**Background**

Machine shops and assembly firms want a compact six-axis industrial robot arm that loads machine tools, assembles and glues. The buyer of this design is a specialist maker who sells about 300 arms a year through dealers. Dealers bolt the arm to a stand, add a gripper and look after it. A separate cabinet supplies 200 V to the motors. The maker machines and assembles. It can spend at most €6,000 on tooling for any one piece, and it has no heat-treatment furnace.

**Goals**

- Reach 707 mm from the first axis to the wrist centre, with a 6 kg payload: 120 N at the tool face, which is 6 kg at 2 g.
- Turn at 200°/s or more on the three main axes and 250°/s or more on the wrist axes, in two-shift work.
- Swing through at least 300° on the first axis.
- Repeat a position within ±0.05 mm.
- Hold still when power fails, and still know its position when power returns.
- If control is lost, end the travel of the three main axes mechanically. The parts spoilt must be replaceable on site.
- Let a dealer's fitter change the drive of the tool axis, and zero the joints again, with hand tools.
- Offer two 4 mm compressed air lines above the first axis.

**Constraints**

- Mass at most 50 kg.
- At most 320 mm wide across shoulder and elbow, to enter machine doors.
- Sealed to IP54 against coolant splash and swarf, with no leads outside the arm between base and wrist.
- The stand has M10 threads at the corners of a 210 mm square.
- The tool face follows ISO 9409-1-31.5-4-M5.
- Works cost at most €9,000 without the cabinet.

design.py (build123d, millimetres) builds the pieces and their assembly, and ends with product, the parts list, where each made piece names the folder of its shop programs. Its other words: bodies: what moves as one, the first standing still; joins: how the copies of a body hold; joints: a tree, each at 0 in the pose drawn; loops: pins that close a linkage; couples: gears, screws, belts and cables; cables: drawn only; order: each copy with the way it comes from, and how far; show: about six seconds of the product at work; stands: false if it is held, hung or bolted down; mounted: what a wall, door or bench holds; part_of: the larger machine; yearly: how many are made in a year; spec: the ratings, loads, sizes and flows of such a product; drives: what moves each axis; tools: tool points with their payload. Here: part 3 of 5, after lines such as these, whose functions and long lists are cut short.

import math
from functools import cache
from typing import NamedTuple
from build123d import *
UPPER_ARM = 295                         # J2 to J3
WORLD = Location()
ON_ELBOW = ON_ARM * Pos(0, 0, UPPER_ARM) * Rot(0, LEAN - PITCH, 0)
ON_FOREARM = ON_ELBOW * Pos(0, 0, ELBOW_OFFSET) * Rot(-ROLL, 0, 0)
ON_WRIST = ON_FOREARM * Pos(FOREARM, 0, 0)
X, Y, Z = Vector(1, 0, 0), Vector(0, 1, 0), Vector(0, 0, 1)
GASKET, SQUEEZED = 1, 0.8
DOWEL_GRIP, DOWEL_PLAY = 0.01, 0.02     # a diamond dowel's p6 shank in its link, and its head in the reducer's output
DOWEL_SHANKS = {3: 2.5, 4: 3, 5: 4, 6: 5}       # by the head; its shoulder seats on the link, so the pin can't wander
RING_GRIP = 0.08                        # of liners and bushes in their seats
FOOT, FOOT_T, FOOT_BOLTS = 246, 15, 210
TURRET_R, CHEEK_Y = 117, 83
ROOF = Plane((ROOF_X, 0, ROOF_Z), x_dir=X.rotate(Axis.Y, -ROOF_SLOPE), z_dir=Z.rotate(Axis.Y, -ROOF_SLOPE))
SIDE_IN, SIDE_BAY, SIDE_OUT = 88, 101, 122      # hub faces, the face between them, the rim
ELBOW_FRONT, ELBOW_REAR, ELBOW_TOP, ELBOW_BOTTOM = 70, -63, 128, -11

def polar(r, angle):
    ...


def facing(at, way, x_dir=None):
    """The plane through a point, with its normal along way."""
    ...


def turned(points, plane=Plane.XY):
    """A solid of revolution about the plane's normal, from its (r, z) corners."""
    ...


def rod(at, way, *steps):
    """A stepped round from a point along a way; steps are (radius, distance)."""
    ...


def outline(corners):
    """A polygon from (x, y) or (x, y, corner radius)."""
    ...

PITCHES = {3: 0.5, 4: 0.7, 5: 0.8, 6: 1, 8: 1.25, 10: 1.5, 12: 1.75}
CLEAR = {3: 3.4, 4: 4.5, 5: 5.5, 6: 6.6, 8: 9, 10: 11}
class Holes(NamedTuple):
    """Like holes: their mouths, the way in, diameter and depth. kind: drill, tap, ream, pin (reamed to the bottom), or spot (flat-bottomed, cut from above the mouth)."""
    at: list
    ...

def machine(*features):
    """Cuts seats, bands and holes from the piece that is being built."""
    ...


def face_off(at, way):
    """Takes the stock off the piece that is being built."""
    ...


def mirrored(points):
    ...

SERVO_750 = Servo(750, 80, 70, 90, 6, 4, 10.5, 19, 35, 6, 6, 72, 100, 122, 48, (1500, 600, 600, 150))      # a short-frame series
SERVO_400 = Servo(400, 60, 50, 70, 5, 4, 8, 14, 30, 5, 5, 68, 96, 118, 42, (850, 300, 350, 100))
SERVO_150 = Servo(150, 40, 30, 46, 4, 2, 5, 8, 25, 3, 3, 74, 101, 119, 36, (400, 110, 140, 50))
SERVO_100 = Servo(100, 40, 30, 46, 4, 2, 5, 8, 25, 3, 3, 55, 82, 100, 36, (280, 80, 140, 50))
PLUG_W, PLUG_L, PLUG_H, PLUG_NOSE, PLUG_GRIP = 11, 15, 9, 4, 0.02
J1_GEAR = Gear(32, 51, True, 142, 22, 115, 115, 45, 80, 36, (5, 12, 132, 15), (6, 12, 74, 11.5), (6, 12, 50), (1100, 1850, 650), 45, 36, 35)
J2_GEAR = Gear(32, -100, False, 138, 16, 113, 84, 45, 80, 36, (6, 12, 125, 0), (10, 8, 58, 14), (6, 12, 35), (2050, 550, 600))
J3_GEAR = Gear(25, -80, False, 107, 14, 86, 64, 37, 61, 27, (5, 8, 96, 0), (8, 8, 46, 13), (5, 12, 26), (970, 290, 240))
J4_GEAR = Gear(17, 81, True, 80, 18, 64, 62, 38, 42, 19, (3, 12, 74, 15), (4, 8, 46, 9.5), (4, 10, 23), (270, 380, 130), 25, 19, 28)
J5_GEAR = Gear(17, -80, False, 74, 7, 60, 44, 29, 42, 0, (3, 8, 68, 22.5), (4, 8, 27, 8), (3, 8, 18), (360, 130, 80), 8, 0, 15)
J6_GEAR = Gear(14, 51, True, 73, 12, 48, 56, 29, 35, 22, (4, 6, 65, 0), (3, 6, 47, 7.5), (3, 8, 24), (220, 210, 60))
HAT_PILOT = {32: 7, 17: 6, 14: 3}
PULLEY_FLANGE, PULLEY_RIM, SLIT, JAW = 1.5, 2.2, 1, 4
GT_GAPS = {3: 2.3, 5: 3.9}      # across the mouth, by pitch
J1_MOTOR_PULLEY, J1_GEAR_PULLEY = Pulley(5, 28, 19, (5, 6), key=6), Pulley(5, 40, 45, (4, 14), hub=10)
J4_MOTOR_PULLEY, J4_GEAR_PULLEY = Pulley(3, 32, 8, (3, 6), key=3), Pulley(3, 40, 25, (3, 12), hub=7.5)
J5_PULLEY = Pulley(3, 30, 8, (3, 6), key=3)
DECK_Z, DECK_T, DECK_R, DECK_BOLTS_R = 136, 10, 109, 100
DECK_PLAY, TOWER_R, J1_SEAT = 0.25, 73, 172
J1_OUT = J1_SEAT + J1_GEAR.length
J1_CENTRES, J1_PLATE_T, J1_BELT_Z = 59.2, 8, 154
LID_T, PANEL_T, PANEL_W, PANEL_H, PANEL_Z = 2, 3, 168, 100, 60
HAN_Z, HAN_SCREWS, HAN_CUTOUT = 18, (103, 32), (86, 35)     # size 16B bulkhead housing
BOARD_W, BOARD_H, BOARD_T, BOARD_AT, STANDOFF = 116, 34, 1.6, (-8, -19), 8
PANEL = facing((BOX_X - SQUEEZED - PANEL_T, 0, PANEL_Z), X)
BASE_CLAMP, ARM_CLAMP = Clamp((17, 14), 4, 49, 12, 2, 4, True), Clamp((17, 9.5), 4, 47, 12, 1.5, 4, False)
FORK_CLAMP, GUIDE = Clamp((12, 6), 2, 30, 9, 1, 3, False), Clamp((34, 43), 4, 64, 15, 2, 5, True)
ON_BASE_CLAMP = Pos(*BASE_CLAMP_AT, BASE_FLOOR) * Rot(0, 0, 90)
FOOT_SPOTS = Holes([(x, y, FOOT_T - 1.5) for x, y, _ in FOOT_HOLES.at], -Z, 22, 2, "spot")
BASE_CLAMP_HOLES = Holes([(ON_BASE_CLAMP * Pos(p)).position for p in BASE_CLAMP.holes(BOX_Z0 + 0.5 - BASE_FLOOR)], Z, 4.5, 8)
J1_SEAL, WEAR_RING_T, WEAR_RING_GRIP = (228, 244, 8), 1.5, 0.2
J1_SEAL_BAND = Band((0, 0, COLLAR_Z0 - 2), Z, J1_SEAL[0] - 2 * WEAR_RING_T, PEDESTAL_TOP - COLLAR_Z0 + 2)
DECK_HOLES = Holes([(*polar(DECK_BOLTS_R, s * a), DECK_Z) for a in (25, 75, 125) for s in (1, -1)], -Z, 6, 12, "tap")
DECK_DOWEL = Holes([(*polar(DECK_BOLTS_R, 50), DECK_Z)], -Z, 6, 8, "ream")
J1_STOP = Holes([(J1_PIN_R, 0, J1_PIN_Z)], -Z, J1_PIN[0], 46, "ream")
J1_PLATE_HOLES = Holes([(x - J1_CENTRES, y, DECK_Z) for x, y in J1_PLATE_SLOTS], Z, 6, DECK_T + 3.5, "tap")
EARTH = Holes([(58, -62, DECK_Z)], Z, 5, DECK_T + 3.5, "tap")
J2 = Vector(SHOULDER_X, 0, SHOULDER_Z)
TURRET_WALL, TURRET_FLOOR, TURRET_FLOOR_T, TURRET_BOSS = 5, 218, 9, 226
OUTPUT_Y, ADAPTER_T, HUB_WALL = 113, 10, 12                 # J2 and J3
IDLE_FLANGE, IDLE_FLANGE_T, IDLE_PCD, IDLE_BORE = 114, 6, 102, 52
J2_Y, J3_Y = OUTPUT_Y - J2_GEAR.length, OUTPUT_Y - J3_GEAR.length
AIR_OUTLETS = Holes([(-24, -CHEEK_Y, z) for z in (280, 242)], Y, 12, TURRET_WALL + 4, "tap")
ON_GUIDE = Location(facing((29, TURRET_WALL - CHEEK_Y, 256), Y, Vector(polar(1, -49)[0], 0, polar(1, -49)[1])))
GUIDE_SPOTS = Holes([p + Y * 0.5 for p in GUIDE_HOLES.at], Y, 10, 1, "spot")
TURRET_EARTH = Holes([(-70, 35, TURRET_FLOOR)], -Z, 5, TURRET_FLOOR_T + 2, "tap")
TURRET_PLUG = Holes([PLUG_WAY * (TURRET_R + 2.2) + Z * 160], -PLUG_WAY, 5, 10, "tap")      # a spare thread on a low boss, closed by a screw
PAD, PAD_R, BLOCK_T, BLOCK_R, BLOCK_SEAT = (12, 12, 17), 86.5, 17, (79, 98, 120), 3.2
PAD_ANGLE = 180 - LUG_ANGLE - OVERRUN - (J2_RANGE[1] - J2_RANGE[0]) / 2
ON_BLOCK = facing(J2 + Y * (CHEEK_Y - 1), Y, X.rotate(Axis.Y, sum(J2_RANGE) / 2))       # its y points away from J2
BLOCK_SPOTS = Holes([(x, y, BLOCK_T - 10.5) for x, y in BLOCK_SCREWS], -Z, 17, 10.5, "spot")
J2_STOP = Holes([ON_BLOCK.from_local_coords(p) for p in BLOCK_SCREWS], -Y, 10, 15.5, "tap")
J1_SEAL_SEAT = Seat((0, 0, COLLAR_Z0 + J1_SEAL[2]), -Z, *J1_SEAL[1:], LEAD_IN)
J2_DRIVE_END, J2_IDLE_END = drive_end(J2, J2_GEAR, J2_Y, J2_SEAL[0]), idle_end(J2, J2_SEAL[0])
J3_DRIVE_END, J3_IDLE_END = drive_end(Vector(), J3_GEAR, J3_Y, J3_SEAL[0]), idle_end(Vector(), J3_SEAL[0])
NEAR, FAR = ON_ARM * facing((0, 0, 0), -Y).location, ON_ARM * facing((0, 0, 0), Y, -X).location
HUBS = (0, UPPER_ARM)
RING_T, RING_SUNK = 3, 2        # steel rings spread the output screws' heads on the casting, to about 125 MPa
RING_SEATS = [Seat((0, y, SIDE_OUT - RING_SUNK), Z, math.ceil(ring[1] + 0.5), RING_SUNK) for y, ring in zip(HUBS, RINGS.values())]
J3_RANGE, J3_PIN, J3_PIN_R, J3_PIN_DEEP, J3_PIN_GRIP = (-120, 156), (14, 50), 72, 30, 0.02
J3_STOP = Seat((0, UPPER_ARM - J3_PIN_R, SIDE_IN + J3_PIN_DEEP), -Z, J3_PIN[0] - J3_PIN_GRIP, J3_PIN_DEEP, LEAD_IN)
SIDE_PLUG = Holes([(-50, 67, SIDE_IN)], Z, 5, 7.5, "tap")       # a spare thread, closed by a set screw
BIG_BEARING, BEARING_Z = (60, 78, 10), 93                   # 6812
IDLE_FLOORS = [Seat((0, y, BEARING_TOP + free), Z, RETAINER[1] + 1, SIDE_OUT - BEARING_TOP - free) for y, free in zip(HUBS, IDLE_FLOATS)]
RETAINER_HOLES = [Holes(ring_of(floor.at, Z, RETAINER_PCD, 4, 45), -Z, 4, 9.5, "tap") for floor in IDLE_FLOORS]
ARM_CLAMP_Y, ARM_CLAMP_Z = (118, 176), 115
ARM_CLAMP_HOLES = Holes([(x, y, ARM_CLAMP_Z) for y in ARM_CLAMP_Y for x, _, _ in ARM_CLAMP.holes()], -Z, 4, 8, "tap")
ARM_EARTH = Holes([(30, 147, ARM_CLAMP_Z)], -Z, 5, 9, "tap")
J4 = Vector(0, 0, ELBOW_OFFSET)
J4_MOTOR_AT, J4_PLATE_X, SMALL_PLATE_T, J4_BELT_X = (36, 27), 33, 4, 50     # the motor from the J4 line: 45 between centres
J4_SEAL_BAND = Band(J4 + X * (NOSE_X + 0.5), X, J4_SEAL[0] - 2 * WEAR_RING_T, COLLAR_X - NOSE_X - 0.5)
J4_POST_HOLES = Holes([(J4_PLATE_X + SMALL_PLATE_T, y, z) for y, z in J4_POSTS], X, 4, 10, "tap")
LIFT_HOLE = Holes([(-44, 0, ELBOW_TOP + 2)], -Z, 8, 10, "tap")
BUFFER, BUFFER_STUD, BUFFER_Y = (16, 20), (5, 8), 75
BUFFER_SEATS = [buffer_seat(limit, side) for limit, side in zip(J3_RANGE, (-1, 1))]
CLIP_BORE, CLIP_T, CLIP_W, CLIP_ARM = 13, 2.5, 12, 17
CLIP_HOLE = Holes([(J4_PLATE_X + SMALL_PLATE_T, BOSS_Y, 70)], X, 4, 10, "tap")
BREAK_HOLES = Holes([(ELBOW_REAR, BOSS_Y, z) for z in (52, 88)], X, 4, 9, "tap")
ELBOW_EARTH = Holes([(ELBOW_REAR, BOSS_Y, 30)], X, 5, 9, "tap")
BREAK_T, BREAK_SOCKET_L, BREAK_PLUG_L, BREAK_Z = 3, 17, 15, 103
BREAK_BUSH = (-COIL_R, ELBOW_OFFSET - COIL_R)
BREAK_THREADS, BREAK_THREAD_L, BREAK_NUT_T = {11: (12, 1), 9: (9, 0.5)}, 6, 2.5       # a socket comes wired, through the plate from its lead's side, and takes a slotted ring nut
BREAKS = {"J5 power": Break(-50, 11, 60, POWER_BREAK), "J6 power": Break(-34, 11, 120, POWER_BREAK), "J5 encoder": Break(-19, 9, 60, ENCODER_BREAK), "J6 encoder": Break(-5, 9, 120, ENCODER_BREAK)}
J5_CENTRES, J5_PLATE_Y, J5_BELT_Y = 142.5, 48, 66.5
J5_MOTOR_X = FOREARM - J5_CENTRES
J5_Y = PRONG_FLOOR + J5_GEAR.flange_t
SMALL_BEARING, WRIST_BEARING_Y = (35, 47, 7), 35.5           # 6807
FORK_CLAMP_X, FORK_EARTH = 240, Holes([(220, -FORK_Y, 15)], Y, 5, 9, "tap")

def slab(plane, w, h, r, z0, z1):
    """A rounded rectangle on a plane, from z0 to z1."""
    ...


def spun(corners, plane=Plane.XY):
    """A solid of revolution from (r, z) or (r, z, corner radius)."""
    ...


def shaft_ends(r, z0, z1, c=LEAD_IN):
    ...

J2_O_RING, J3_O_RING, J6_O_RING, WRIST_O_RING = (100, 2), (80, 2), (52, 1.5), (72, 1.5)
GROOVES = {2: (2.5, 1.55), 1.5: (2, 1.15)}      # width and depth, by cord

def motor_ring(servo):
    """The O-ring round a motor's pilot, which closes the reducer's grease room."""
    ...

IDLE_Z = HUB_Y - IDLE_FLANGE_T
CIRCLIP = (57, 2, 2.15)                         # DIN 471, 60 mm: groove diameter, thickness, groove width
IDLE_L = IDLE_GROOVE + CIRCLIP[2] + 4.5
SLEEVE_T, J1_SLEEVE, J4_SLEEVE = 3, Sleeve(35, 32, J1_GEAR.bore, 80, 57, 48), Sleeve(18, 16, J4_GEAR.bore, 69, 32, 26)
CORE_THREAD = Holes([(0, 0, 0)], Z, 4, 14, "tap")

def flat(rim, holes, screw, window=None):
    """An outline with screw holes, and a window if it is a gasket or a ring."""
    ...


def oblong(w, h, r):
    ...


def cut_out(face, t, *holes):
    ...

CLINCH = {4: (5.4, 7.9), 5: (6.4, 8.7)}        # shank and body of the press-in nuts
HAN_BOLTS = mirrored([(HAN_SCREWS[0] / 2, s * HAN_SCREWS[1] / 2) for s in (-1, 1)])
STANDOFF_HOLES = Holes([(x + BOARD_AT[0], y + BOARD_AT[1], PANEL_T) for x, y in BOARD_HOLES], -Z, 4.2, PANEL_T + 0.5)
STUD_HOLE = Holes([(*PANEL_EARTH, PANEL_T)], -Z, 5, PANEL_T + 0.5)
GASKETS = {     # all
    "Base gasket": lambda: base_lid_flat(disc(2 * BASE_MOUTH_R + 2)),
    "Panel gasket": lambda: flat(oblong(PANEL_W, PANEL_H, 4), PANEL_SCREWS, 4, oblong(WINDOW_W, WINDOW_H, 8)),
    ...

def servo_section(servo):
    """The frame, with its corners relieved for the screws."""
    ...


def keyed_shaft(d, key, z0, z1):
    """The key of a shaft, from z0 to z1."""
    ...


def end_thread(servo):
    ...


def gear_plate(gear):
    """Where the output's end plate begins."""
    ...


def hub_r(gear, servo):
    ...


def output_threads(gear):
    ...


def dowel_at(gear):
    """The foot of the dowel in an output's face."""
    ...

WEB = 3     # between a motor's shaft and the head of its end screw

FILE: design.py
def make_wave_generator(gear, servo, setback=0):
    """setback: from the reducer's seat to the flange of a motor that drives it directly, or to the shoulder for the pulley on a hollow shaft."""
    r, cam, wide = hub_r(gear, servo), gear.cam / 2, round(0.17 * gear.cam)
    z = gear_plate(gear) - 1 - wide if gear.hat else 2
    end = servo.shaft_l - setback
    z0, z1 = (-gear.tail, z + wide) if gear.shaft else (-2.5, max(z + wide, end + WEB))
    with BuildPart() as wave:
        add(rod((0, 0, 0), Z, *shaft_ends(r, z0, 0)[:2], (r, z), (cam, z), (cam, z + wide), *([(r, z + wide), (r, z1)] if z1 > z + wide else [])))
        if gear.hollow:
            add(rod((0, 0, 0), Z, (r + 1.5, -setback), (r + 1.5, -HAT_PILOT[gear.size] - 0.5)))
            Cylinder(gear.hollow / 2, 200, mode=Mode.SUBTRACT)
        elif gear.shaft:
            add(keyed_shaft(gear.shaft, servo.key, z0 + 1, -2))
        else:
            head, clear = 0.85 * servo.end_screw + 0.8, CLEAR[servo.end_screw] / 2
            add(rod((0, 0, 0), Z, (servo.shaft / 2, z0), (servo.shaft / 2, end), (clear, end), (clear, end + WEB), (head, end + WEB), (head, z1 + 1)), mode=Mode.SUBTRACT)
            add(keyed_shaft(servo.shaft + 0.4, servo.key, z0, end), mode=Mode.SUBTRACT)
    return wave.part


def make_pulley(size):
    """Its flared tooth gaps are drawn as half rounds."""
    r, thread = size.r, size.thread
    with BuildPart() as wheel:
        with BuildSketch():
            Circle(r)
            with PolarLocations(r, size.teeth):
                Circle(GT_GAPS[size.pitch] / 2, mode=Mode.SUBTRACT)
        extrude(amount=size.width)
        if size.key:
            for z in (-PULLEY_FLANGE, size.width):
                add(rod((0, 0, z), Z, (r + PULLEY_RIM, 0), (r + PULLEY_RIM, PULLEY_FLANGE)))
            Box(size.grip + 0.2, size.key, 3 * size.width, align=(Align.MIN, Align.CENTER, Align.CENTER), mode=Mode.SUBTRACT)
        else:
            add(rod((0, 0, size.width), Z, (r, 0), (r, size.hub)))
            with Locations((0, 0, size.width)):     # the slits that free the hub's two jaws
                Box(r, SLIT, size.hub, align=(Align.MIN, Align.CENTER, Align.MIN), mode=Mode.SUBTRACT)
                Box(r, 2 * r, SLIT, align=(Align.MIN, Align.CENTER, Align.MIN), mode=Mode.SUBTRACT)
            with Locations((size.bore / 2, JAW + SLIT / 2, size.width)):
                Box(r, r, size.hub, align=Align.MIN, mode=Mode.SUBTRACT)
            machine(Holes(thread.at, Y, CLEAR[thread.d], JAW + SLIT))
        machine(thread)
        Cylinder(size.bore / 2, 100, mode=Mode.SUBTRACT)
    return wheel.part


BELTS = {5: (12, 1.8), 3: (9, 1.2)}     # width and back, by pitch


def belt_plan(r0, r1, centres):
    """Two wheels and the tangents between them."""
    turn = math.degrees(math.acos((r0 - r1) / centres))
    (x0, y0), (x1, y1) = polar(r0, turn), polar(r1, turn)
    with BuildSketch() as face:
        with BuildLine():
            ThreePointArc((x0, y0), (-r0, 0), (x0, -y0))
            Line((x0, -y0), (centres + x1, -y1))
            ThreePointArc((centres + x1, -y1), (centres + r1, 0), (centres + x1, y1))
            Line((centres + x1, y1), (x0, y0))
        make_face()
    return face.sketch


def make_belt(driven, driver, centres):
    wide, back = BELTS[driven.pitch]
    with BuildPart() as belt:
        extrude(belt_plan(driven.r + back, driver.r + back, centres), wide / 2, both=True)
        extrude(belt_plan(driven.r, driver.r, centres), wide / 2, both=True, mode=Mode.SUBTRACT)
    return belt.part


def make_ring(inside, outside, wide):
    with BuildPart() as ring:
        with BuildSketch():
            Circle(outside / 2)
            Circle(inside / 2, mode=Mode.SUBTRACT)
        extrude(amount=wide)
    return ring.part


def make_race(bearing, outer):
    """One ring of a sealed ball bearing; the inner one is drawn with the balls' track."""
    bore, outside, wide = bearing
    r0, r1 = bore / 2 + 0.36 * (outside - bore) / 2, bore / 2 + 0.64 * (outside - bore) / 2
    track = lambda gap: [(r1 - 0.05 + gap, wide / 2 - 1.5 - gap), (r1 + 1 + gap, wide / 2 - 1 - gap), (r1 + 1 + gap, wide / 2 + 1 + gap), (r1 - 0.05 + gap, wide / 2 + 1.5 + gap)]
    if outer:
        return turned([(outside / 2, 0), (outside / 2, wide), (r1, wide), *track(0.05)[::-1], (r1, 0)])
    return turned([(bore / 2, 0), (r0, 0), (r0, 1), (r1 - 0.05, 1), *track(0), (r1 - 0.05, wide - 1), (r0, wide - 1), (r0, wide), (bore / 2, wide)])


def make_lip_seal(size):
    """Drawn free: its lip is 0.3 tight on the track, its rim 0.2 in the seat."""
    inside, outside, wide = size[0] / 2 - 0.3, size[1] / 2 + 0.2, size[2]
    return turned([(inside, 0), (outside, 0), (outside, wide), (outside - 1.5, wide), (outside - 1.5, 1.5), (inside + 1.5, 1.5), (inside + 1.5, wide - 1), (inside, wide - 1)])


def make_wear_ring(band):
    """The hard track of a lip seal, pressed onto the casting, with a 20 degree lead-in for the lip."""
    inside, outside = (band.d - WEAR_RING_GRIP) / 2, band.d / 2 + WEAR_RING_T
    return turned([(inside, 0), (outside, 0), (outside, band.depth - 3), (outside - 1.1, band.depth), (inside, band.depth)])


FACE_SEAL_L = SIDE_IN - CHEEK_Y - 0.5
FACE_SEAL_BODY, LIP_ROOT, LIP_REACH, LIP_TIP = 3.4, 0.6, 1.5, 0.3        # the lip leans outward from the bore, as on a V-ring


def make_face_seal(size):
    """Drawn free: it is stretched onto its hub, and its lip is pressed back by the arm."""
    inside, outside, lip = round(0.49 * size[0], 1), size[1] / 2, FACE_SEAL_L + 0.7
    return turned([(inside, 0), (outside - 0.5, 0), (outside, 0.5), (outside, FACE_SEAL_BODY), (inside + LIP_ROOT, FACE_SEAL_BODY),
                   (inside + LIP_REACH + LIP_TIP, lip - LIP_TIP), (inside + LIP_REACH, lip), (inside, FACE_SEAL_BODY)])


def make_o_ring(size):
    with BuildPart() as ring:
        Torus(sum(size) / 2, size[1] / 2)
    return ring.part


def make_circlip():
    with BuildPart() as clip:
        add(make_ring(CIRCLIP[0], CIRCLIP[0] + 10, CIRCLIP[1]))
        Box(50, 4, 10, align=(Align.MIN, Align.CENTER, Align.CENTER), mode=Mode.SUBTRACT)
    return clip.part


def make_buffer():
    """Its steel foot and stud are drawn as one with the urethane."""
    r, length = BUFFER_STUD[0] / 2, BUFFER_STUD[1]
    return spun([(0, -length), (r, -length), (r, 0), (BUFFER[0] / 2, 0, 0.8), (BUFFER[0] / 2, BUFFER[1], 1.5), (0, BUFFER[1])])


def make_stop_pad():
    with BuildPart() as pad:
        Box(*PAD, align=(Align.CENTER, Align.CENTER, Align.MIN))
    return pad.part


BUSH_L, BUSH_FLANGE, BUSH_BORES = 10, 2, {J1_SLEEVE: 16, J4_SLEEVE: 9.5}


def make_bush(size):
    """A split bush whose halves close on the leads as it is pushed into its bore; it is drawn as one."""
    r, inside = (size.bore + RING_GRIP) / 2, BUSH_BORES[size] / 2
    return turned([(inside, -BUSH_L), (r - 0.4, -BUSH_L), (r, 1 - BUSH_L), (r, 0), (r + 1.5, 0), (r + 1.5, BUSH_FLANGE), (inside, BUSH_FLANGE)])


def make_harness_clip():
    """Its steel band and rubber lining are drawn as one, closed."""
    r = CLIP_BORE / 2 + CLIP_T
    with BuildPart() as clip:
        with BuildSketch(Plane.XZ):
            with Locations((CLIP_ARM, r)):
                Circle(r)
            with Locations((-5, 0)):
                Rectangle(CLIP_ARM + 5, CLIP_T, align=Align.MIN)
            with Locations((CLIP_ARM, r)):
                Circle(CLIP_BORE / 2, mode=Mode.SUBTRACT)
        extrude(amount=CLIP_W / 2, both=True)
        Cylinder(CLEAR[4] / 2, 10, mode=Mode.SUBTRACT)
    return clip.part


TIE_W, TIE_T, TIE_X = 3.6, 1, -13


def make_cable_tie():
    """Round the J6 motor and its two leads, at TIE_X of the wrist; its head is left off."""
    corners = {(round(v.X, 2), round(v.Y, 2)) for v in servo_section(SERVO_100).vertices() if max(abs(v.X), abs(v.Y)) == SERVO_100.frame / 2}
    corners = [p for p in corners if p[1] < SERVO_100.frame / 2] + mirrored([(9, 29)])
    inside = outline(sorted(corners, key=lambda p: math.atan2(p[1], p[0])))
    with BuildPart() as tie:
        extrude(offset(inside, TIE_T) - inside, TIE_W / 2, both=True)
    return tie.part


def keyed_nose(size, r, play=0):
    """The section of a break plug's nose, with its two keys; with play, that of its socket."""
    with BuildSketch() as face:
        Circle(r)
        with PolarLocations(size.nose, 2, 0, size.code, endpoint=True):
            Rectangle(1.2 + 2 * play, 1.2 + 2 * play)
    return face.sketch


def make_break_socket(size):
    r, tail, flange = size.thread[0] / 2, size.nose + 0.5, size.d / 2 + 1.5
    with BuildPart() as socket:
        add(rod((0, 0, 0), Z, (tail, -BREAK_SOCKET_L), (tail, -BREAK_THREAD_L - 1.5), (flange, -BREAK_THREAD_L - 1.5), (flange, -BREAK_THREAD_L), (r, -BREAK_THREAD_L), (r, 0)))
        extrude(keyed_nose(size, size.nose, 0.1), -6.5, mode=Mode.SUBTRACT)
    return socket.part


def make_break_nut(d):
    with BuildPart() as nut:
        with BuildSketch():
            Circle(d / 2 + 1.4)
            Circle(d / 2, mode=Mode.SUBTRACT)
        extrude(amount=BREAK_NUT_T)
        with Locations((0, 0, BREAK_NUT_T)):
            Box(d + 4, 1.5, 2, mode=Mode.SUBTRACT)
    return nut.part


def make_break_plug(size):
    with BuildPart() as plug:
        add(rod((0, 0, 0), Z, *shaft_ends(size.d / 2, 0, BREAK_PLUG_L)))
        extrude(keyed_nose(size, size.nose + PLUG_GRIP), -5.5)
    return plug.part


OUTLET_THREAD, OUTLET_TAIL, OUTLET_PORT, INLET_TAIL, INLET_SEAL = 15, 19, 9.5, 13, (10.2, 13.5, 1)


def make_air_outlet():
    """A banjo on a hexagon. The user's tube leaves its side to the rear, along the cheek, and 6 mm clear of the arm that sweeps over it."""
    with BuildPart() as outlet:
        add(spun([(0, -OUTLET_TAIL), (5, -OUTLET_TAIL), (5, -OUTLET_THREAD), (6, -OUTLET_THREAD), (6, 0), (10.5, 0), (10.5, 14.5, 2.5), (4.5, 14.5), (4.5, 16, 0.5), (0, 16)]))
        with BuildSketch():
            RegularPolygon(11, 6, major_radius=False, rotation=30)
        extrude(amount=4)
        add(rod((0, 0, 0), Z, (2, -OUTLET_TAIL), (2, OUTLET_PORT + 2.5)), mode=Mode.SUBTRACT)
        add(rod((0, 0, OUTLET_PORT), -X, (1.5, 0), (1.5, 3), (2, 3), (2, 9), (3.2, 9), (3.2, 12)), mode=Mode.SUBTRACT)
    return outlet.part


def make_air_inlet():
    with BuildPart() as union:
        add(rod((0, 0, 0), Z, (4, -INLET_TAIL), (4, -10), (5, -10), (5, 9)))
        with BuildSketch():
            RegularPolygon(6, 6, major_radius=False)
        extrude(amount=4)
        Cylinder(2, 40, mode=Mode.SUBTRACT)
    return union.part


HAN_INSERT, HAN_FLANGE, HAN_FLANGE_T = 21, (113, 43, 4), 6.5
HAN_HOLES = Holes([(x, y, 0) for x, y in HAN_BOLTS], -Z, 4.5, 0)


def make_connector():
    """The bulkhead housing with its insert and dust cover."""
    with BuildPart() as housing:
        add(slab(Plane.XY, *HAN_FLANGE, 0, HAN_FLANGE_T))
        add(slab(Plane.XY, 93, 43, 5, HAN_FLANGE_T, 29))
        with BuildPart() as cover:
            add(slab(Plane.XY, 93.6, 45, 5, 29, 44))
            extrude(cover.faces().sort_by(Axis.Z)[-1], 9, taper=30)
        add(slab(Plane.XY, HAN_CUTOUT[0] - 2, HAN_CUTOUT[1] - 1, 2, -HAN_INSERT, 0))
        with Locations(*HAN_HOLES.at):
            Cylinder(HAN_HOLES.d / 2, HAN_FLANGE_T, align=(Align.CENTER, Align.CENTER, Align.MIN), mode=Mode.SUBTRACT)
        with Locations(*[Pos(x, 0, 13) * Rot(90, 0, 0) for x in (-24, 24)]):
            Cylinder(2.5, 53)
    return housing.part


def make_connector_gasket():
    return cut_out(flat(oblong(*HAN_FLANGE), HAN_BOLTS, 4, oblong(*HAN_CUTOUT, 2)), GASKET)


def make_lever():
    """A locking lever of the connector, on its +x end; it is drawn at rest and has no hinge."""
    with BuildPart() as lever:
        with BuildSketch(Plane.XZ):
            add(outline([(18, 7.5, 4), (38, 7.5, 4), (64, 27, 3), (61, 35, 3), (52, 33, 3), (32, 19, 3), (18, 19, 4)]))
            with Locations((24, 13)):
                Circle(2.5, mode=Mode.SUBTRACT)
        extrude(amount=26, both=True)
        Box(HAN_FLANGE[0], 46, 100, mode=Mode.SUBTRACT)
    return lever.part


HEADS = {"ISO4762": {3: (5.5, 3, 2.5), 4: (7, 4, 3), 5: (8.5, 5, 4), 6: (10, 6, 5), 8: (13, 8, 6), 10: (16, 10, 8)},      # across, high, key
         "ISO7380": {3: (5.7, 1.65, 2), 4: (7.6, 2.2, 2.5), 5: (9.5, 2.75, 3), 8: (14, 4.4, 5)}}
WASHERS = {4: (4.3, 9, 0.8), 5: (5.3, 10, 1), 6: (6.4, 12, 1.6), 10: (10.5, 20, 2)}
SEAL_RINGS = {4: (4.2, 7.9, 1), 5: (5.2, 8.9, 1)}      # DIN 7603 A


@cache
def make_screw(standard, d, length):
    across, high, key = HEADS[standard][d] if standard in HEADS else (d, 0, d / 2)
    r, tip = across / 2, min(0.12 * d, 0.6)
    head = {"ISO4762": [(r, 0), (r, 0.9 * high), (r - 0.1 * high, high)], "ISO7380": [(r, 0), (r, 0.15 * high), (0.9 * r, 0.4 * high), (0.41 * r, high)], "ISO4026": []}[standard]
    with BuildPart() as screw:
        add(rod((0, 0, 0), Z, (d / 2 - tip, -length), (d / 2, tip - length), (d / 2, 0), *head))
        with BuildSketch(Plane.XY.offset(high)):
            RegularPolygon(key / 2, 6, major_radius=False)
        extrude(amount=-0.55 * (high or 0.7 * d), mode=Mode.SUBTRACT)
    return screw.part


def make_nut(d):
    flats, high = {5: (4, 4.7), 10: (8, 5), 12: (9, 6)}[d]
    with BuildPart() as nut:
        with BuildSketch():
            RegularPolygon(flats, 6, major_radius=False)
        extrude(amount=high)
        add(rod((0, 0, 0), Z, (flats, 0), (1.16 * flats, 1.1), (1.16 * flats, high - 1.1), (flats, high)), mode=Mode.INTERSECT)
        Cylinder(d / 2, 20, mode=Mode.SUBTRACT)
    return nut.part


def make_foot_bolt():
    """Drawn down to the floor; its thread in the stand is left off."""
    with BuildPart() as bolt:
        add(make_screw("ISO4762", 10, 30))
        face_off((0, 0, -FOOT_SPOTS.at[0][2] - WASHERS[10][2]), -Z)
    return bolt.part


def make_clinch_nut(d):
    return turned([(d / 2, -0.9), (CLINCH[d][0] / 2, -0.9), (CLINCH[d][0] / 2, 0), (CLINCH[d][1] / 2, 0), (CLINCH[d][1] / 2, 2), (d / 2, 2)])


LUG_T, LUG_L, LOCK_T = 0.8, 15, 0.6


def make_earth_lug():
    with BuildPart() as lug:
        add(make_ring(5.3, 10, LUG_T))
        with Locations((-3.5, 0, 0)):
            Box(6, 4, LUG_T, align=(Align.MAX, Align.CENTER, Align.MIN))
        add(rod((0, 0, 2), -X, (2, 8), (2, LUG_L)))
    return lug.part


def make_dowel(d, length):
    return rod((0, 0, 0), Z, *shaft_ends(d / 2, 0, length, d / 10))


DIAMOND_LAND, DIAMOND_FLANK = 0.3, 30       # of the diameter; degrees


def make_diamond_dowel(d, length):
    """Its lower half is the head. That bears on two lands only, across the radius, so it sets the angle and leaves the centring to the pilot."""
    head, shank, land = (d - DOWEL_PLAY) / 2, (DOWEL_SHANKS[d] + DOWEL_GRIP) / 2, DIAMOND_LAND * d / 2
    slope = math.tan(math.radians(DIAMOND_FLANK))
    tip = math.sqrt(head ** 2 - land ** 2) + land / slope
    with BuildPart() as pin:
        add(rod((0, 0, 0), Z, *shaft_ends(head, 0, length, d / 8)[:2], (head, length / 2)))
        with BuildSketch():
            Polygon((tip * slope, 0), (0, tip), (-tip * slope, 0), (0, -tip), align=None)
        extrude(amount=length, mode=Mode.INTERSECT)
        add(rod((0, 0, 0), Z, (shank, length / 2), *shaft_ends(shank, 0, length, d / 10)[2:]))
    return pin.part


STUD_L = 12


def make_earth_stud():
    """Its head sinks flush into the plate, and is left off."""
    return rod((0, 0, 0), Z, (STUD_HOLE.d / 2, 0), *shaft_ends(STUD_HOLE.d / 2, 0, STUD_L)[2:])


STANDOFF_THREAD = Holes([(0, 0, STANDOFF)], -Z, 3, 5.5, "tap")


def make_standoff():
    """Closed at its outer end. Its head sinks into the plate, which flows into its undercut: drawn as a shank 0.1 tight."""
    r, floor = STANDOFF_HOLES.d / 2, STANDOFF - STANDOFF_THREAD.depth
    return turned([(0, 0), (r + 0.05, 0), (r + 0.05, PANEL_T), (r, PANEL_T), (r, STANDOFF), (1.5, STANDOFF), (1.5, floor), (0, floor)])


# ================================================================ where each copy stands
PLACES, PIECES = {}, {}     # name: [(body, location)]; name: what it is
ORANGE = "#f85a0a paint"


def put(name, body, *places):
    """Notes copies of a piece, and gives their names."""
    first = len(PLACES.setdefault(name, []))
    PLACES[name] += [(body, place) for place in places]
    return [f"{name}-{first + k + 1}" for k in range(len(places))]


def placed(name, shape):
    return [place * shape for _, place in PLACES[name]]


def where(copy):
    name, _, number = copy.rpartition("-")
    return PLACES[name][int(number) - 1][1]


def on(frame, at, way, x_dir=None):
    return frame * facing(at, way, x_dir).location


def way_of(frame, way=Z):
    return (frame * Pos(way)).position - frame.position


def step(copies, way=None, travel=0, **more):
    """A step of the assembly: the copies come from that way."""
    return {"put": list(copies), **({"from": tuple(way), "travel": travel} if way is not None else {}), **more}


def fit(name, body, place, travel, way=Z):
    """Notes one copy, and gives the step that brings it along a way of its own."""
    return step(put(name, body, place), way_of(place, way), travel)


# Every screw, set screw, buffer and air outlet goes in with medium thread locker, which also seals the tapped holes that run through a wall;
# the reducers' output faces get liquid gasket. Neither is listed as a join
SCREWS, COPPER, NICKEL_BRASS = {}, {"material": "copper", "finish": "copper"}, {"material": "brass C360", "finish": "nickel"}


def screws(name, size, body, frame, holes, grip, washer=False, standard="ISO4762", travel=None):
    """Screws of (d, length) through a grip into their holes; the steps that drive them. washer: True, or "seal" for one of copper, which also earths the screw."""
    SCREWS[name] = (standard, *size)
    PIECES[name] = {"bought": f"{standard} M{size[0]}x{size[1]}", "finish": "blackened steel"}
    seats = [on(frame, Vector(p) - holes.into * grip, -holes.into) for p in holes.at]
    way, steps, travel = way_of(seats[0]), [], travel or size[1] + 10
    if washer:
        d = size[0]
        kind, ring, what = (("Sealing washer", SEAL_RINGS[d], {"bought": f"sealing ring DIN 7603 A {d}x{d + 4}", **COPPER}) if washer == "seal"
                            else ("Washer", WASHERS[d], {"bought": f"ISO7089 M{d}"}))
        PIECES[f"{kind} M{d}"] = what
        steps.append(step(put(f"{kind} M{d}", body, *seats), way, travel))
        seats = [seat * Pos(0, 0, ring[2]) for seat in seats]
    return [*steps, step(put(name, body, *seats), way, travel)]


def buttons(*args, **more):
    return screws(*args, standard="ISO7380", **more)


def made(name, material, finish, folder=None):
    PIECES[name] = {"folder": folder or name.lower().replace(" ", "_"), "material": material, "finish": finish}


def male(d, length, pitch=None):
    return [{"male": True, "d": d, "pitch": pitch or PITCHES[d], "from": (0, 0, 0), "to": (0, 0, -length)}]


for name in ("Base", "Turret", "Drive side", "Idle side", "Arm cover", "Elbow", "Elbow cap", "Fork", "Fork cover", "Wrist"):
    made(name, "aluminium A356", ORANGE)
made("Deck", "aluminium A356", "aluminium")
for name in ("Base lid", "Connector plate", "Turret lid", "Root lid"):
    made(name, "aluminium 5052-H32", ORANGE)
for name in ("J2 adapter", "J3 adapter", "J1 motor plate", "J1 sleeve", "J4 sleeve"):
    made(name, "aluminium 6061-T6", "aluminium")
made("J6 housing", "aluminium 6061-T6", "black paint")
made("Break plate", "aluminium 5052-H32", "aluminium")
for name in ("Idle hub", "Wrist hub"):
    made(name, "aluminium 7075-T6", "aluminium")
for name in ("Tool flange", "J2 stop block"):
    made(name, "steel C45", "blackened steel")
made("J1 stop pin", "mild steel S235", "blackened steel")
for name in ("J4 motor plate", "J5 motor plate", "Bearing retainer", "J2 pressure ring", "J3 pressure ring"):
    made(name, "mild steel S235", "zinc steel")
for name in ("Base clamp", "Harness guide"):        # softer than the clinch nuts that they carry
    made(name, "mild steel S235", "zinc steel")
for name in ("Arm clamp", "Fork clamp"):
    made(name, "stainless steel 304", "stainless steel")
for name in ("Hub liner", "Wrist liner", "Coil core"):
    made(name, "acetal (POM)", "white plastic")
for name in (*GASKETS, "Base cushion", "Arm cushion", "Fork cushion", "Guide liner"):
    made(name, "rubber NBR", "black rubber")
made("Encoder board", "FR4", "green")

for servo in (SERVO_750, SERVO_400, SERVO_150, SERVO_100):
    unit = f"AC servo motor {servo.watts} W 200 V, {servo.frame} frame, with shaft seal, 24 V brake and 17-bit absolute encoder"
    for part, grams, finish in zip(("stator", "rotor", "brake", "encoder"), servo.grams, ("black paint", "steel", "dark grey paint", "black plastic")):
        PIECES[f"Servo {servo.watts} {part}"] = {"bought": unit, "grams": grams, "finish": finish}
    PIECES[f"Servo {servo.watts} rotor"]["threads"] = end_thread(servo).threads()

GEARS = dict(J1=J1_GEAR, J2=J2_GEAR, J3=J3_GEAR, J4=J4_GEAR, J5=J5_GEAR, J6=J6_GEAR)
for axis, gear in GEARS.items():
    unit = f"{'hollow ' * bool(gear.hollow)}strain wave reducer size {gear.size}, {abs(gear.ratio)}:1, with crossed roller bearing{' and input shaft' * bool(gear.shaft)}"
    for part, grams, finish in zip(("reducer housing", "reducer output", "wave generator"), gear.grams, ("steel", "blackened steel", "steel")):
        PIECES[f"{axis} {part}"] = {"bought": unit, "grams": grams, "finish": finish}
    PIECES[f"{axis} reducer output"]["threads"] = [t for holes in output_threads(gear) for t in holes.threads()]
PULLEYS = {"J1 motor pulley": J1_MOTOR_PULLEY, "J1 reducer pulley": J1_GEAR_PULLEY, "J4 motor pulley": J4_MOTOR_PULLEY, "J4 reducer pulley": J4_GEAR_PULLEY, "J5 pulley": J5_PULLEY}
for name, size in PULLEYS.items():
    PIECES[name] = {"bought": f"timing pulley {size.pitch}GT, {size.teeth} teeth, bore {size.bore} H7, {'with keyway and two flanges' if size.key else 'with clamp hub'}",
                    "material": "aluminium 6061-T6", "finish": "aluminium", "threads": size.thread.threads()}
RUBBER = {"material": "rubber NBR", "finish": "black rubber"}
CONNECTOR = "heavy-duty modular bulkhead connector 16B with levers and cover: 20 poles 500 V 16 A, 12 poles 250 V 10 A, and a screened module of 20 signal poles"
PIECES |= {
    "Power plug": {"bought": "keyed 6-pole motor and brake plug 250 V 15 A, with latch and cord grip", "material": "PBT-GF30 V0", "finish": "#e07818 plastic", "grams": 6},
    "Encoder plug": {"bought": "keyed 7-pole encoder plug, with latch, screen pole and cord grip", "material": "PBT-GF30 V0", "finish": "green plastic", "grams": 5},
    **{f"Break {half} {name}": {"bought": f"push-pull {what}, {size.d} mm, keys {size.code} degrees apart, {size.rating}", **NICKEL_BRASS, **more}
       for name, size in BREAKS.items() for half, what, more in (
           ("socket", "panel socket M%dx%g with female contacts" % size.thread, {"grams": 5, "threads": male(size.thread[0], BREAK_THREAD_L, size.thread[1])}), ("plug", "cable plug with cord grip", {"grams": 6}))},
    **{f"Break nut M{d}": {"bought": f"slotted ring nut M{d}x{pitch:g} for a panel socket", **NICKEL_BRASS, "threads": [{"male": False, "d": d, "pitch": pitch, "from": (0, 0, 0), "to": (0, 0, BREAK_NUT_T)}]}
       for d, pitch in BREAK_THREADS.values()},
    "J1 bush": {"bought": f"split strain relief bush for a 32 mm hole, bore {BUSH_BORES[J1_SLEEVE]}", "material": "PA6", "finish": "black plastic"},
    "J4 bush": {"bought": f"split strain relief bush for a 16 mm hole, bore {BUSH_BORES[J4_SLEEVE]}", "material": "PA6", "finish": "black plastic"},
    "Harness clip": {"bought": f"rubber-lined P-clip DIN 3016, {CLIP_BORE} x {CLIP_W}", "finish": "black rubber", "grams": 8},
    "Cable tie": {"bought": f"heat-stabilised cable tie {TIE_W} x 200", "material": "PA6", "finish": "black plastic", "flexible": True},
    "J1 belt": {"bought": "timing belt 290-5GT-12", **RUBBER}, "J4 belt": {"bought": "timing belt 198-3GT-9", **RUBBER}, "J5 belt": {"bought": "timing belt 375-3GT-9", **RUBBER},
    **{f"Idle bearing {ring}": {"bought": "ball bearing 6812-2RS C3 60x78x10", "finish": "steel", "grams": 52} for ring in ("inner", "outer")},
    **{f"Wrist bearing {ring}": {"bought": "ball bearing 6807-2RS C3 35x47x7", "finish": "steel", "grams": 14} for ring in ("inner", "outer")},
    "Circlip": {"bought": "circlip DIN 471 60x2", "material": "spring steel", "finish": "blackened steel", "flexible": True},
    # The seals and their wear rings are ordered to these sizes from a seal maker; they are not stock sizes.
    "J1 lip seal": {"bought": "rotary shaft seal 228x244x8", **RUBBER}, "J4 lip seal": {"bought": "rotary shaft seal 95x110x8", **RUBBER}, "J5 lip seal": {"bought": "rotary shaft seal 60x68x4", **RUBBER},
    "J2 face seal": {"bought": "axial face seal 143x152", **RUBBER}, "J3 face seal": {"bought": "axial face seal 120x126", **RUBBER},
    **{f"{axis} wear ring": {"bought": f"seal wear ring {band.d}x{band.d + 2 * WEAR_RING_T:g}, hardened to 55 HRC and plunge ground", "material": "stainless steel 420", "finish": "steel"}
       for axis, band in (("J1", J1_SEAL_BAND), ("J4", J4_SEAL_BAND))},
    **{f"{axis} O-ring": {"bought": f"ORING {size[0]}x{size[1]}"} for axis, size in (
        ("J2", J2_O_RING), ("J3", J3_O_RING), ("J6", J6_O_RING), ("Wrist", WRIST_O_RING), ("J2 motor", motor_ring(SERVO_750)), ("J3 motor", motor_ring(SERVO_400)))},
    "Stop pin": {"bought": "hardened dowel pin DIN 6325 %d m6 x %d, black oxide" % J3_PIN, "material": "bearing steel 100Cr6", "finish": "blackened steel"},
    "J3 buffer": {"bought": "urethane stop buffer %dx%d, 95 Shore A, with M%dx%d stud" % (*BUFFER, *BUFFER_STUD), "material": "TPU", "finish": "black plastic", "grams": 8, "threads": male(*BUFFER_STUD)},
    "J2 stop pad": {"bought": "cast urethane buffer pad %dx%dx%d, 75 Shore D" % PAD, "material": "TPU", "finish": "black plastic"},
    "Air outlet": {"bought": "bulkhead banjo elbow M12, push-in for 4 mm tube", "finish": "black plastic", "grams": 22, "threads": male(12, OUTLET_THREAD)},
    "Outlet nut": {"bought": "ISO4035 M12"},
    "Air inlet": {"bought": "push-in bulkhead union M10x1 for 4 mm tube", "finish": "nickel", "grams": 9, "threads": male(10, 10, 1)},
    "Inlet nut": {"bought": "ISO4035 M10x1"}, "Inlet seal": {"bought": "sealing ring DIN 7603 A 10x13.5", **COPPER},
    "Foot bolt": {"bought": "socket-head holding-down bolt M10", "hosted": True, "material": "bolt steel 23MnB4", "finish": "zinc steel", "threads": male(10, FOOT_T + 0.5)},
    "Connector": {"bought": CONNECTOR, "finish": "#6d7479 paint", "grams": 330},
    "Connector gasket": {"bought": "flange gasket for bulkhead housing 16B", **RUBBER},
    "Connector lever": {"bought": CONNECTOR, "finish": "black plastic", "grams": 15},
    "Earth lug": {"bought": "ring terminal DIN 46234 5-2.5, for the earth wire", "material": "copper", "finish": "tin"},
    "Lock washer": {"bought": "serrated lock washer DIN 6798 A M5", "material": "spring steel", "finish": "zinc steel"},
    "Earth stud": {"bought": f"STUD M5x{STUD_L}"}, "Earth nut": {"bought": "ISO4032 M5"},
    "Deck dowel": {"bought": "ISO2338 6x16"},
    "Standoff": {"bought": f"blind self-clinching standoff M3x{STANDOFF}", "material": "free-cutting steel 11SMnPb30", "finish": "zinc steel", "threads": STANDOFF_THREAD.threads()},
}
JOINS, PLUGS, MOTORS = [], {}, {}


def pressed(done, host, kind="press"):
    """Joins the copies of a step to their host, and gives the step back."""
    JOINS.extend([copy, host, kind] for copy in done["put"])
    return done


def mount(frame, at, shaft, plugs):
    """A motor's place: its flange, the way of its shaft, the side of its plugs."""
    return on(frame, at, shaft, plugs.cross(shaft))


def motor(axis, servo, body, place):
    """The steps that lay down a motor and plug its leads in."""
    parts = [put(f"Servo {servo.watts} {part}", f"{axis} rotor" if part == "rotor" else body, place)[0] for part in ("stator", "rotor", "brake", "encoder")]
    MOTORS[axis], PLUGS[axis] = parts, [place * socket.location for socket in servo.sockets()]
    steps = [fit(name, body, socket, 15) for name, socket in zip(("Power plug", "Encoder plug"), PLUGS[axis])]
    JOINS.extend([s["put"][0], part, "press"] for s, part in zip(steps, parts[2:]))      # the plugs latch; their catches are left off
    return [step(parts), *steps]


def reducer(axis, fixed, moving, place, wave, output=None):
    """The step that lays down a reducer; output: the place of that part, turned as its link stands."""
    fast = f"{axis} input" if GEARS[axis].shaft else f"{axis} rotor"
    parts = put(f"{axis} reducer housing", fixed, place) + put(f"{axis} reducer output", moving, output or place) + put(f"{axis} wave generator", fast, wave)
    return step(parts, way_of(place), 50)


def dowel(axis, body, link, travel, output=None):
    """The step that presses a diamond dowel into its bare link up to the shoulder, flats toward the axis. No press force goes through a reducer's bearing."""
    gear = GEARS[axis]
    name = "Dowel %dx%d" % gear.dowel[:2]
    PIECES[name] = {"bought": "shouldered diamond locating pin %d x %d, hardened and ground, f6 head, %g p6 shank" % (*gear.dowel[:2], DOWEL_SHANKS[gear.dowel[0]]), "material": "bearing steel 100Cr6", "finish": "steel"}
    return pressed(fit(name, body, (output or where(f"{axis} reducer output-1")) * Pos(dowel_at(gear)), travel, -Z), link)


def motor_screws(axis, servo, length, body, place):
    return screws(f"{axis} motor screw", (servo.screw, length), body, place, Holes(servo.bolts(), Z, 0, 0), servo.flange, travel=servo.length + length)


def fixing_screws(axis, length, body, place):
    gear = GEARS[axis]
    front = gear.hat or not gear.shaft
    return screws(f"{axis} reducer screw", (gear.fixing[0], length), body, place, Holes(gear.bolts((0, 0, 0 if front else gear.flange_t), Z), -Z if front else Z, 0, 0), gear.flange_t, travel=length + 40)


def output_screws(axis, length, body, grip, travel=None, washer=False):
    gear = GEARS[axis]
    return screws(f"{axis} output screw", (gear.driving[0], length), body, where(f"{axis} reducer output-1"), output_threads(gear)[0], grip, washer, travel=travel)


def end_screw(axis, servo, length, place):
    return screws(f"{axis} end screw", (servo.end_screw, length), f"{axis} rotor", place, end_thread(servo), WEB, travel=45)


def fit_pulley(name, body, shaft, z, way, flipped=False):
    """A pulley with its teeth centred on z of its shaft, and its set screw or clamp screw."""
    size = PULLEYS[name]
    place = shaft * Pos(0, 0, z) * Rot(180 * flipped, 0, 0) * Pos(0, 0, -size.width / 2)
    wheel = step(put(name, body, place), way_of(shaft, way), 40)
    if size.key:
        return [wheel, *screws("Set screw M%dx%d" % size.screw, size.screw, body, place, Holes([(size.grip, 0, size.width / 2)], -X, 0, 0), size.screw[1], standard="ISO4026")]
    JOINS.append([*wheel["put"], f"{name[:2]} wave generator-1", "clamp"])
    return [wheel, *screws(f"{name[:2]} hub screw", size.screw, body, place, size.thread, JAW + SLIT)]


def gasket(name, body, face, lid, travel=30):
    """A gasket on a face, and the lid that squeezes it."""
    return [fit(name, body, face * Pos(0, 0, (SQUEEZED - GASKET) / 2), travel), fit(lid, body, face * Pos(0, 0, SQUEEZED), travel)]


def o_ring(axis, size, body, face, travel=50):
    return fit(f"{axis} O-ring", body, face * Pos(0, 0, size[1] / 2 - GROOVES[size[1]][1]), travel)


def lug(body, place, *path):
    """On bare metal; its wire leaves toward -x. path: its way out, if that isn't straight."""
    path = path or [tuple(way_of(place) * 20)]
    return [step(put(name, body, place * Pos(0, 0, z)), path=list(path)) for name, z in (("Lock washer", 0), ("Earth lug", LOCK_T))]


def earth(body, place, *path, travel=20):
    """A lug on a screw of its own."""
    return [*lug(body, place, *path), *screws("Earth screw", (5, 10), body, place, Holes([(0, 0, 0)], -Z, 0, 0), LOCK_T + LUG_T, True, travel=travel)]


def group(name, *steps):
    return {"group": name, "steps": list(steps)}


def cushioned(name, cushion, size, body, place):
    """A saddle, with its cushion glued in and its nuts pressed in, if it has any."""
    saddle = put(name, body, place)
    steps = [step(saddle), pressed(step(put(cushion, body, place * Pos(0, size.wall, size.high / 2) * Rot(90, 0, 0)), way_of(place, -Z), size.high + 5), *saddle, "glue")]
    if size.nuts:       # self-clinching: the sheet flows into their undercut
        PIECES[f"Clinch nut M{size.screw}"] = {"bought": f"CLINCH M{size.screw}"}
        steps.append(pressed(step(put(f"Clinch nut M{size.screw}", body, *[place * Pos(p) for p in size.holes(size.t)]), way_of(place), size.high + 5), *saddle))
    return group(saddle[0].replace("-", " "), *steps)


def direct_drive(axis, servo, ring, fixed, place, output, lengths):
    """Motor, adapter and reducer of J2 or J3, joined on the bench; place is the motor's."""
    seat, cord = place * Pos(0, 0, ADAPTER_T), motor_ring(servo)[1]
    return group(f"{axis} drive", *motor(axis, servo, fixed, place), fit(f"{axis} motor O-ring", fixed, place * Pos(0, 0, GROOVES[cord][1] - cord / 2), 50),
                 fit(f"{axis} adapter", fixed, place, 50), *motor_screws(axis, servo, lengths[0], fixed, place), o_ring(axis, ring, fixed, seat),
                 reducer(axis, fixed, "upper arm", seat, seat, output), *end_screw(axis, servo, lengths[1], place))


def hub_ends(axis, body, frame, centre, idle):
    """The idle hub, its liner and both face seals of J2 or J3."""
    place = on(frame, centre - Y * IDLE_Z, -Y)
    hub = fit("Idle hub", body, place, 30)
    return [hub, *buttons("Idle hub screw", (5, 12), body, frame, idle[2], IDLE_FLANGE_T), pressed(fit("Hub liner", body, place * Pos(0, 0, IDLE_L), 35), *hub["put"]),
            *[pressed(fit(f"{axis} face seal", body, on(frame, centre + way * (CHEEK_Y + 0.5), way), 50), f"{body.capitalize()}-1") for way in (Y, -Y)]]      # stretched on


def lip_seal(axis, body, frame, seat, host):
    return pressed(fit(f"{axis} lip seal", body, on(frame, seat.at, seat.way), 30), host)


def wear_ring(axis, body, frame, band, host):
    return pressed(fit(f"{axis} wear ring", body, on(frame, band.at, band.way), 30), host)


def stop_pad(side):
    end = ON_BLOCK.location * Rot(0, 0, -side * PAD_ANGLE)
    return pressed(fit("J2 stop pad", "turret", on(end, (-side * PAD[2], PAD_R, BLOCK_T - PAD[1] / 2), X * side), 15), "J2 stop block-1", "glue")


# ---------------------------------------------------------------- base and J1
J1_MOTOR, J1_UNIT = mount(WORLD, (-J1_CENTRES, 0, DECK_Z - J1_PLATE_T), Z, Y), Pos(0, 0, J1_SEAT)
J2_MOTOR = mount(WORLD, J2 + Y * (J2_Y - ADAPTER_T), Y, -X)
ON_EARTH, ON_TURRET_EARTH, ON_ARM_EARTH = on(WORLD, EARTH.at[0], -Z), on(WORLD, TURRET_EARTH.at[0], Z, X + Y), on(NEAR, ARM_EARTH.at[0], Z)
ON_ELBOW_EARTH, ON_FORK_EARTH = on(ON_ELBOW, ELBOW_EARTH.at[0], -X, -Y), on(ON_FOREARM, FORK_EARTH.at[0], -Y)
ON_PANEL_EARTH = on(PANEL.location, STUD_HOLE.at[0], Z, Y)
ON_PANEL = on(WORLD, PANEL.origin, -X)
ON_HAN = ON_PANEL * Pos(0, -HAN_Z, SQUEEZED)
# The harness comes as two tested looms. The main one is drawn up from the base, plug by plug, through the 32 mm bore of J1 and the idle hubs, as far as the break plate;
# the forearm's is drawn back through the wrist hub and the J4 sleeve, the power plugs first, and wound on its core before the break plate goes home.
# Bushes, clamps and covers follow. Here the plugs go in with their motors
# A belt is "threaded": it is slipped over its pulleys while the motor is slid in, and tensioned in the plate's slots
ORDER = [
    step(put("Base", "base", WORLD)),
    wear_ring("J1", "base", WORLD, J1_SEAL_BAND, "Base-1"),
    cushioned("Base clamp", "Base cushion", BASE_CLAMP, "base", ON_BASE_CLAMP),
    step(["@Base clamp 1"], path=[(0, 0, 25), (0, 30, 0), (-110, 0, 0)]),
    *buttons("Base clamp screw", (4, 12), "base", WORLD, BASE_CLAMP_HOLES, 0, "seal"),
    # The deck's dowel is m6 in a blind H7 hole, drawn size on size
    pressed(fit("Deck dowel", "base", Pos(Vector(DECK_DOWEL.at[0]) - Z * DECK_DOWEL.depth), 30), "Base-1"),
    pressed(fit("J1 stop pin", "base", Pos(Vector(J1_STOP.at[0]) - Z * J1_STOP.depth), 80), "Base-1"),
    group("J1 motor", *motor("J1", SERVO_750, "base", J1_MOTOR), fit("J1 motor plate", "base", J1_MOTOR, 50), *motor_screws("J1", SERVO_750, 18, "base", J1_MOTOR),
          *fit_pulley("J1 motor pulley", "J1 rotor", J1_MOTOR, J1_BELT_Z - DECK_Z + J1_PLATE_T, Z)),
    group("J1 gear", reducer("J1", "base", "turret", J1_UNIT, J1_UNIT), *fit_pulley("J1 reducer pulley", "J1 input", J1_UNIT, J1_BELT_Z - J1_SEAT, -Z, True)),
    group("J1 drive", step(put("Deck", "base", WORLD)), step(["@J1 gear"], Z, 50), *fixing_screws("J1", 30, "base", J1_UNIT), step(["@J1 motor"], -Z, 50),
          step(put("J1 belt", "base", on(WORLD, (0, 0, J1_BELT_Z), Z, -X)), in_place="threaded"),
          *screws("J1 plate screw", (6, 20), "base", WORLD, J1_PLATE_HOLES, J1_PLATE_T, True, travel=150), *earth("base", ON_EARTH)),
    step(["@J1 drive"], Z, 170),
    *screws("Deck screw", (6, 20), "base", WORLD, DECK_HOLES, DECK_T, travel=90),
    # ------------------------------------------------------------ turret and J2
    group("stop block", step(put("J2 stop block", "turret", ON_BLOCK.location)), stop_pad(1), stop_pad(-1)),
    group("turret", step(put("Turret", "turret", WORLD)), dowel("J1", "turret", "Turret-1", 100), lip_seal("J1", "turret", WORLD, J1_SEAL_SEAT, "Turret-1"),
          step(put("Air outlet", "turret", *[on(WORLD, p, -Y) for p in AIR_OUTLETS.at]), -Y, 30),
          step(put("Outlet nut", "turret", *[on(WORLD, Vector(p) + Y * TURRET_WALL, Y) for p in AIR_OUTLETS.at]), path=[(0, 70, 0), (0, 0, 150)]),
          step(["@stop block"], Y, 30), *screws("Stop block screw", (10, 20), "turret", WORLD, J2_STOP, BLOCK_SPOTS.at[0][2], travel=40),
          *screws("Turret plug", (5, 8), "turret", WORLD, TURRET_PLUG, 0), *earth("turret", ON_TURRET_EARTH, (0, 0, 30), (20, -10, 0), (0, 0, 100), travel=130)),
    step(["@turret"], Z, 110),
    *output_screws("J1", 20, "turret", TURRET_BOSS - J1_OUT, 200, True),
    fit("J1 sleeve", "turret", Pos(0, 0, J1_OUT), 280),
    *screws("Sleeve screw", (3, 8), "turret", J1_UNIT, output_threads(J1_GEAR)[1], SLEEVE_T, travel=200),
    pressed(fit("J1 bush", "turret", Pos(0, 0, J1_OUT + SLEEVE_T), 200), "J1 sleeve-1"),
    cushioned("Harness guide", "Guide liner", GUIDE, "turret", ON_GUIDE),
    step(["@Harness guide 1"], path=[(0, 12, 0), (0, 0, 12), (0, 40, 0), tuple(ROOF.z_dir * 130)]),
    *screws("Guide screw", (5, 12), "turret", WORLD, GUIDE_SPOTS, 0, "seal", travel=60),
    direct_drive("J2", SERVO_750, J2_O_RING, "turret", J2_MOTOR, FAR * Pos(0, 0, J2_Y), (20, 16)),
    step(["@J2 drive"], Y, 210),
    *fixing_screws("J2", 35, "turret", J2_MOTOR * Pos(0, 0, ADAPTER_T)),
    *hub_ends("J2", "turret", WORLD, J2, J2_IDLE_END),
]

# ---------------------------------------------------------------- elbow, J3 and J4
J3_MOTOR = mount(ON_ELBOW, Y * (J3_Y - ADAPTER_T), Y, Z)
J3_UNIT, J4_UNIT = J3_MOTOR * Pos(0, 0, ADAPTER_T), on(ON_ELBOW, J4 + X * ELBOW_FRONT, X)
J4_MOTOR_FACE = J4 + Vector(J4_PLATE_X, *J4_MOTOR_AT)
J4_MOTOR, AHEAD = mount(ON_ELBOW, J4_MOTOR_FACE, X, -Y), way_of(ON_ELBOW, X)
BREAK_X = ELBOW_REAR - BREAK_T
ON_BREAK, ON_CORE = on(ON_ELBOW, X * BREAK_X, X), on(ON_ELBOW, J4 + X * ELBOW_REAR, X)
BREAK_MOUTH_X = ELBOW_REAR - BREAK_THREAD_L
BREAK_PLACES = {name: on(ON_ELBOW, (BREAK_MOUTH_X, size.y, BREAK_Z), -X) for name, size in BREAKS.items()}
ORDER += [
    group("J4 gear", reducer("J4", "elbow", "forearm", J4_UNIT, J4_UNIT, on(ON_FOREARM, X * ELBOW_FRONT, X)), *fit_pulley("J4 reducer pulley", "J4 input", J4_UNIT, J4_BELT_X - ELBOW_FRONT, -Z)),
    group("J4 motor", *motor("J4", SERVO_150, "elbow", J4_MOTOR), fit("J4 motor plate", "elbow", on(ON_ELBOW, J4_MOTOR_FACE, X), 40), *motor_screws("J4", SERVO_150, 10, "elbow", J4_MOTOR),
          *fit_pulley("J4 motor pulley", "J4 rotor", J4_MOTOR, J4_BELT_X - J4_PLATE_X, Z)),
    direct_drive("J3", SERVO_400, J3_O_RING, "elbow", J3_MOTOR, FAR * Pos(0, UPPER_ARM, J3_Y), (16, 12)),
    # The plugs' latches are left off
    group("break plate", step(put("Break plate", "elbow", ON_BREAK)), *[fit(f"Break socket {name}", "elbow", place, 15, -Z) for name, place in BREAK_PLACES.items()],
          *[fit(f"Break nut M{BREAKS[name].thread[0]}", "elbow", place * Pos(0, 0, BREAK_T - BREAK_THREAD_L), 15) for name, place in BREAK_PLACES.items()],
          *[pressed(fit(f"Break plug {name}", "elbow", place, 15), f"Break socket {name}-1") for name, place in BREAK_PLACES.items()],
          pressed(fit("J4 bush", "elbow", on(ON_ELBOW, (ELBOW_REAR, *BREAK_BUSH), X), 20), "Break plate-1"),
          fit("Coil core", "elbow", ON_CORE, 20), *screws("Core screw", (4, 16), "elbow", ON_CORE, CORE_THREAD, BREAK_T)),
    group("elbow", step(put("Elbow", "elbow", ON_ELBOW)), wear_ring("J4", "elbow", ON_ELBOW, J4_SEAL_BAND, "Elbow-1"),
          step(["@J4 gear"], AHEAD, 60), *fixing_screws("J4", 25, "elbow", J4_UNIT), step(["@J4 motor"], -AHEAD, 140),
          step(put("J4 belt", "elbow", on(ON_ELBOW, J4 + X * J4_BELT_X, X, Vector(0, *J4_MOTOR_AT))), in_place="threaded"),
          *screws("J4 plate screw", (4, 12), "elbow", ON_ELBOW, J4_POST_HOLES, SMALL_PLATE_T, True, travel=130),
          step(["@J3 drive"], Y, 170), *fixing_screws("J3", 35, "elbow", J3_UNIT), *hub_ends("J3", "elbow", ON_ELBOW, Vector(), J3_IDLE_END),
          step(put("Harness clip", "elbow", on(ON_ELBOW, CLIP_HOLE.at[0], -X, Y)), path=[tuple(-AHEAD * 10), (0, 10, 0), tuple(-AHEAD * 110)]),
          *screws("Clip screw", (4, 10), "elbow", ON_ELBOW, CLIP_HOLE, CLIP_T, travel=30), *earth("elbow", ON_ELBOW_EARTH),
          step(["@break plate"], -AHEAD, 90), *screws("Break plate screw", (4, 10), "elbow", ON_ELBOW, BREAK_HOLES, BREAK_T),
          *[fit("J3 buffer", "elbow", ON_ELBOW * seat.location, 20) for seat in BUFFER_SEATS], *buttons("Eyebolt plug", (8, 8), "elbow", ON_ELBOW, LIFT_HOLE, 0)),
]
PIECES["Eyebolt plug"]["finish"] = ORANGE

# ---------------------------------------------------------------- upper arm
BEARING_PLACES, RING_GRIPS = [NEAR * Pos(0, y, BEARING_Z) for y in HUBS], SIDE_OUT - RING_SUNK + RING_T - OUTPUT_Y
ORDER += [
    group("drive side", step(put("Drive side", "upper arm", FAR)), pressed(fit("Stop pin", "upper arm", on(FAR, J3_STOP.at, J3_STOP.way), 40), "Drive side-1"),
          *[dowel(axis, "upper arm", "Drive side-1", 45) for axis in ("J2", "J3")], *screws("Set screw M5x6", (5, 6), "upper arm", FAR, SIDE_PLUG, 0, standard="ISO4026")),
    step(["@drive side"], Y, 50),
    fit("J2 pressure ring", "upper arm", FAR * Pos(RING_SEATS[0].at), 20),
    *output_screws("J2", 20, "upper arm", RING_GRIPS),
    step(["@elbow"], -Y, 60),
    fit("J3 pressure ring", "upper arm", FAR * Pos(RING_SEATS[1].at), 20),
    *output_screws("J3", 20, "upper arm", RING_GRIPS),
    group("bearing side", step(put("Idle side", "idle side", NEAR)),
          *[step(put("Idle bearing inner", hub, place) + put("Idle bearing outer", "idle side", place), -Y, 40) for hub, place in zip(("turret", "elbow"), BEARING_PLACES)]),
    step(["@bearing side"], -Y, 50),       # pressed home on the inner rings
    *[fit("Circlip", hub, place * Pos(0, 0, BIG_BEARING[2] + 0.05), 25) for hub, place in zip(("turret", "elbow"), BEARING_PLACES)],
    step(put("Bearing retainer", "idle side", *[NEAR * Pos(floor.at) for floor in IDLE_FLOORS]), -Y, 30),       # its bore clears a circlip's lugs only when that is seated
    *[done for holes in RETAINER_HOLES for done in buttons("Retainer screw", (4, 10), "idle side", NEAR, holes, LID_T, travel=35)],
    *[cushioned("Arm clamp", "Arm cushion", ARM_CLAMP, "idle side", NEAR * Pos(0, y, ARM_CLAMP_Z)) for y in ARM_CLAMP_Y],
    *[step([f"@Arm clamp {k}"], -Y, 25) for k in (1, 2)],
    *buttons("Arm clamp screw", (4, 8), "idle side", NEAR, ARM_CLAMP_HOLES, ARM_CLAMP.t, travel=25),
    *earth("idle side", ON_ARM_EARTH),
]
JOINS += [["Idle bearing outer-1", "Idle side-1", "press"], *[[f"{a}-{k}", f"Idle hub-{k}", kind] for k in (1, 2) for a, kind in (("Idle bearing inner", "press"), ("Circlip", "snap"))]]

# ---------------------------------------------------------------- forearm and J5
J5_MOTOR, J5_UNIT = mount(ON_FOREARM, (J5_MOTOR_X, J5_PLATE_Y, 0), Y, Z), on(ON_WRIST, Y * J5_Y, -Y)
J4_OUTPUT, ACROSS = where("J4 reducer output-1"), way_of(ON_FOREARM, Y)
WRIST_BEARING = on(ON_WRIST, -Y * WRIST_BEARING_Y, -Y)
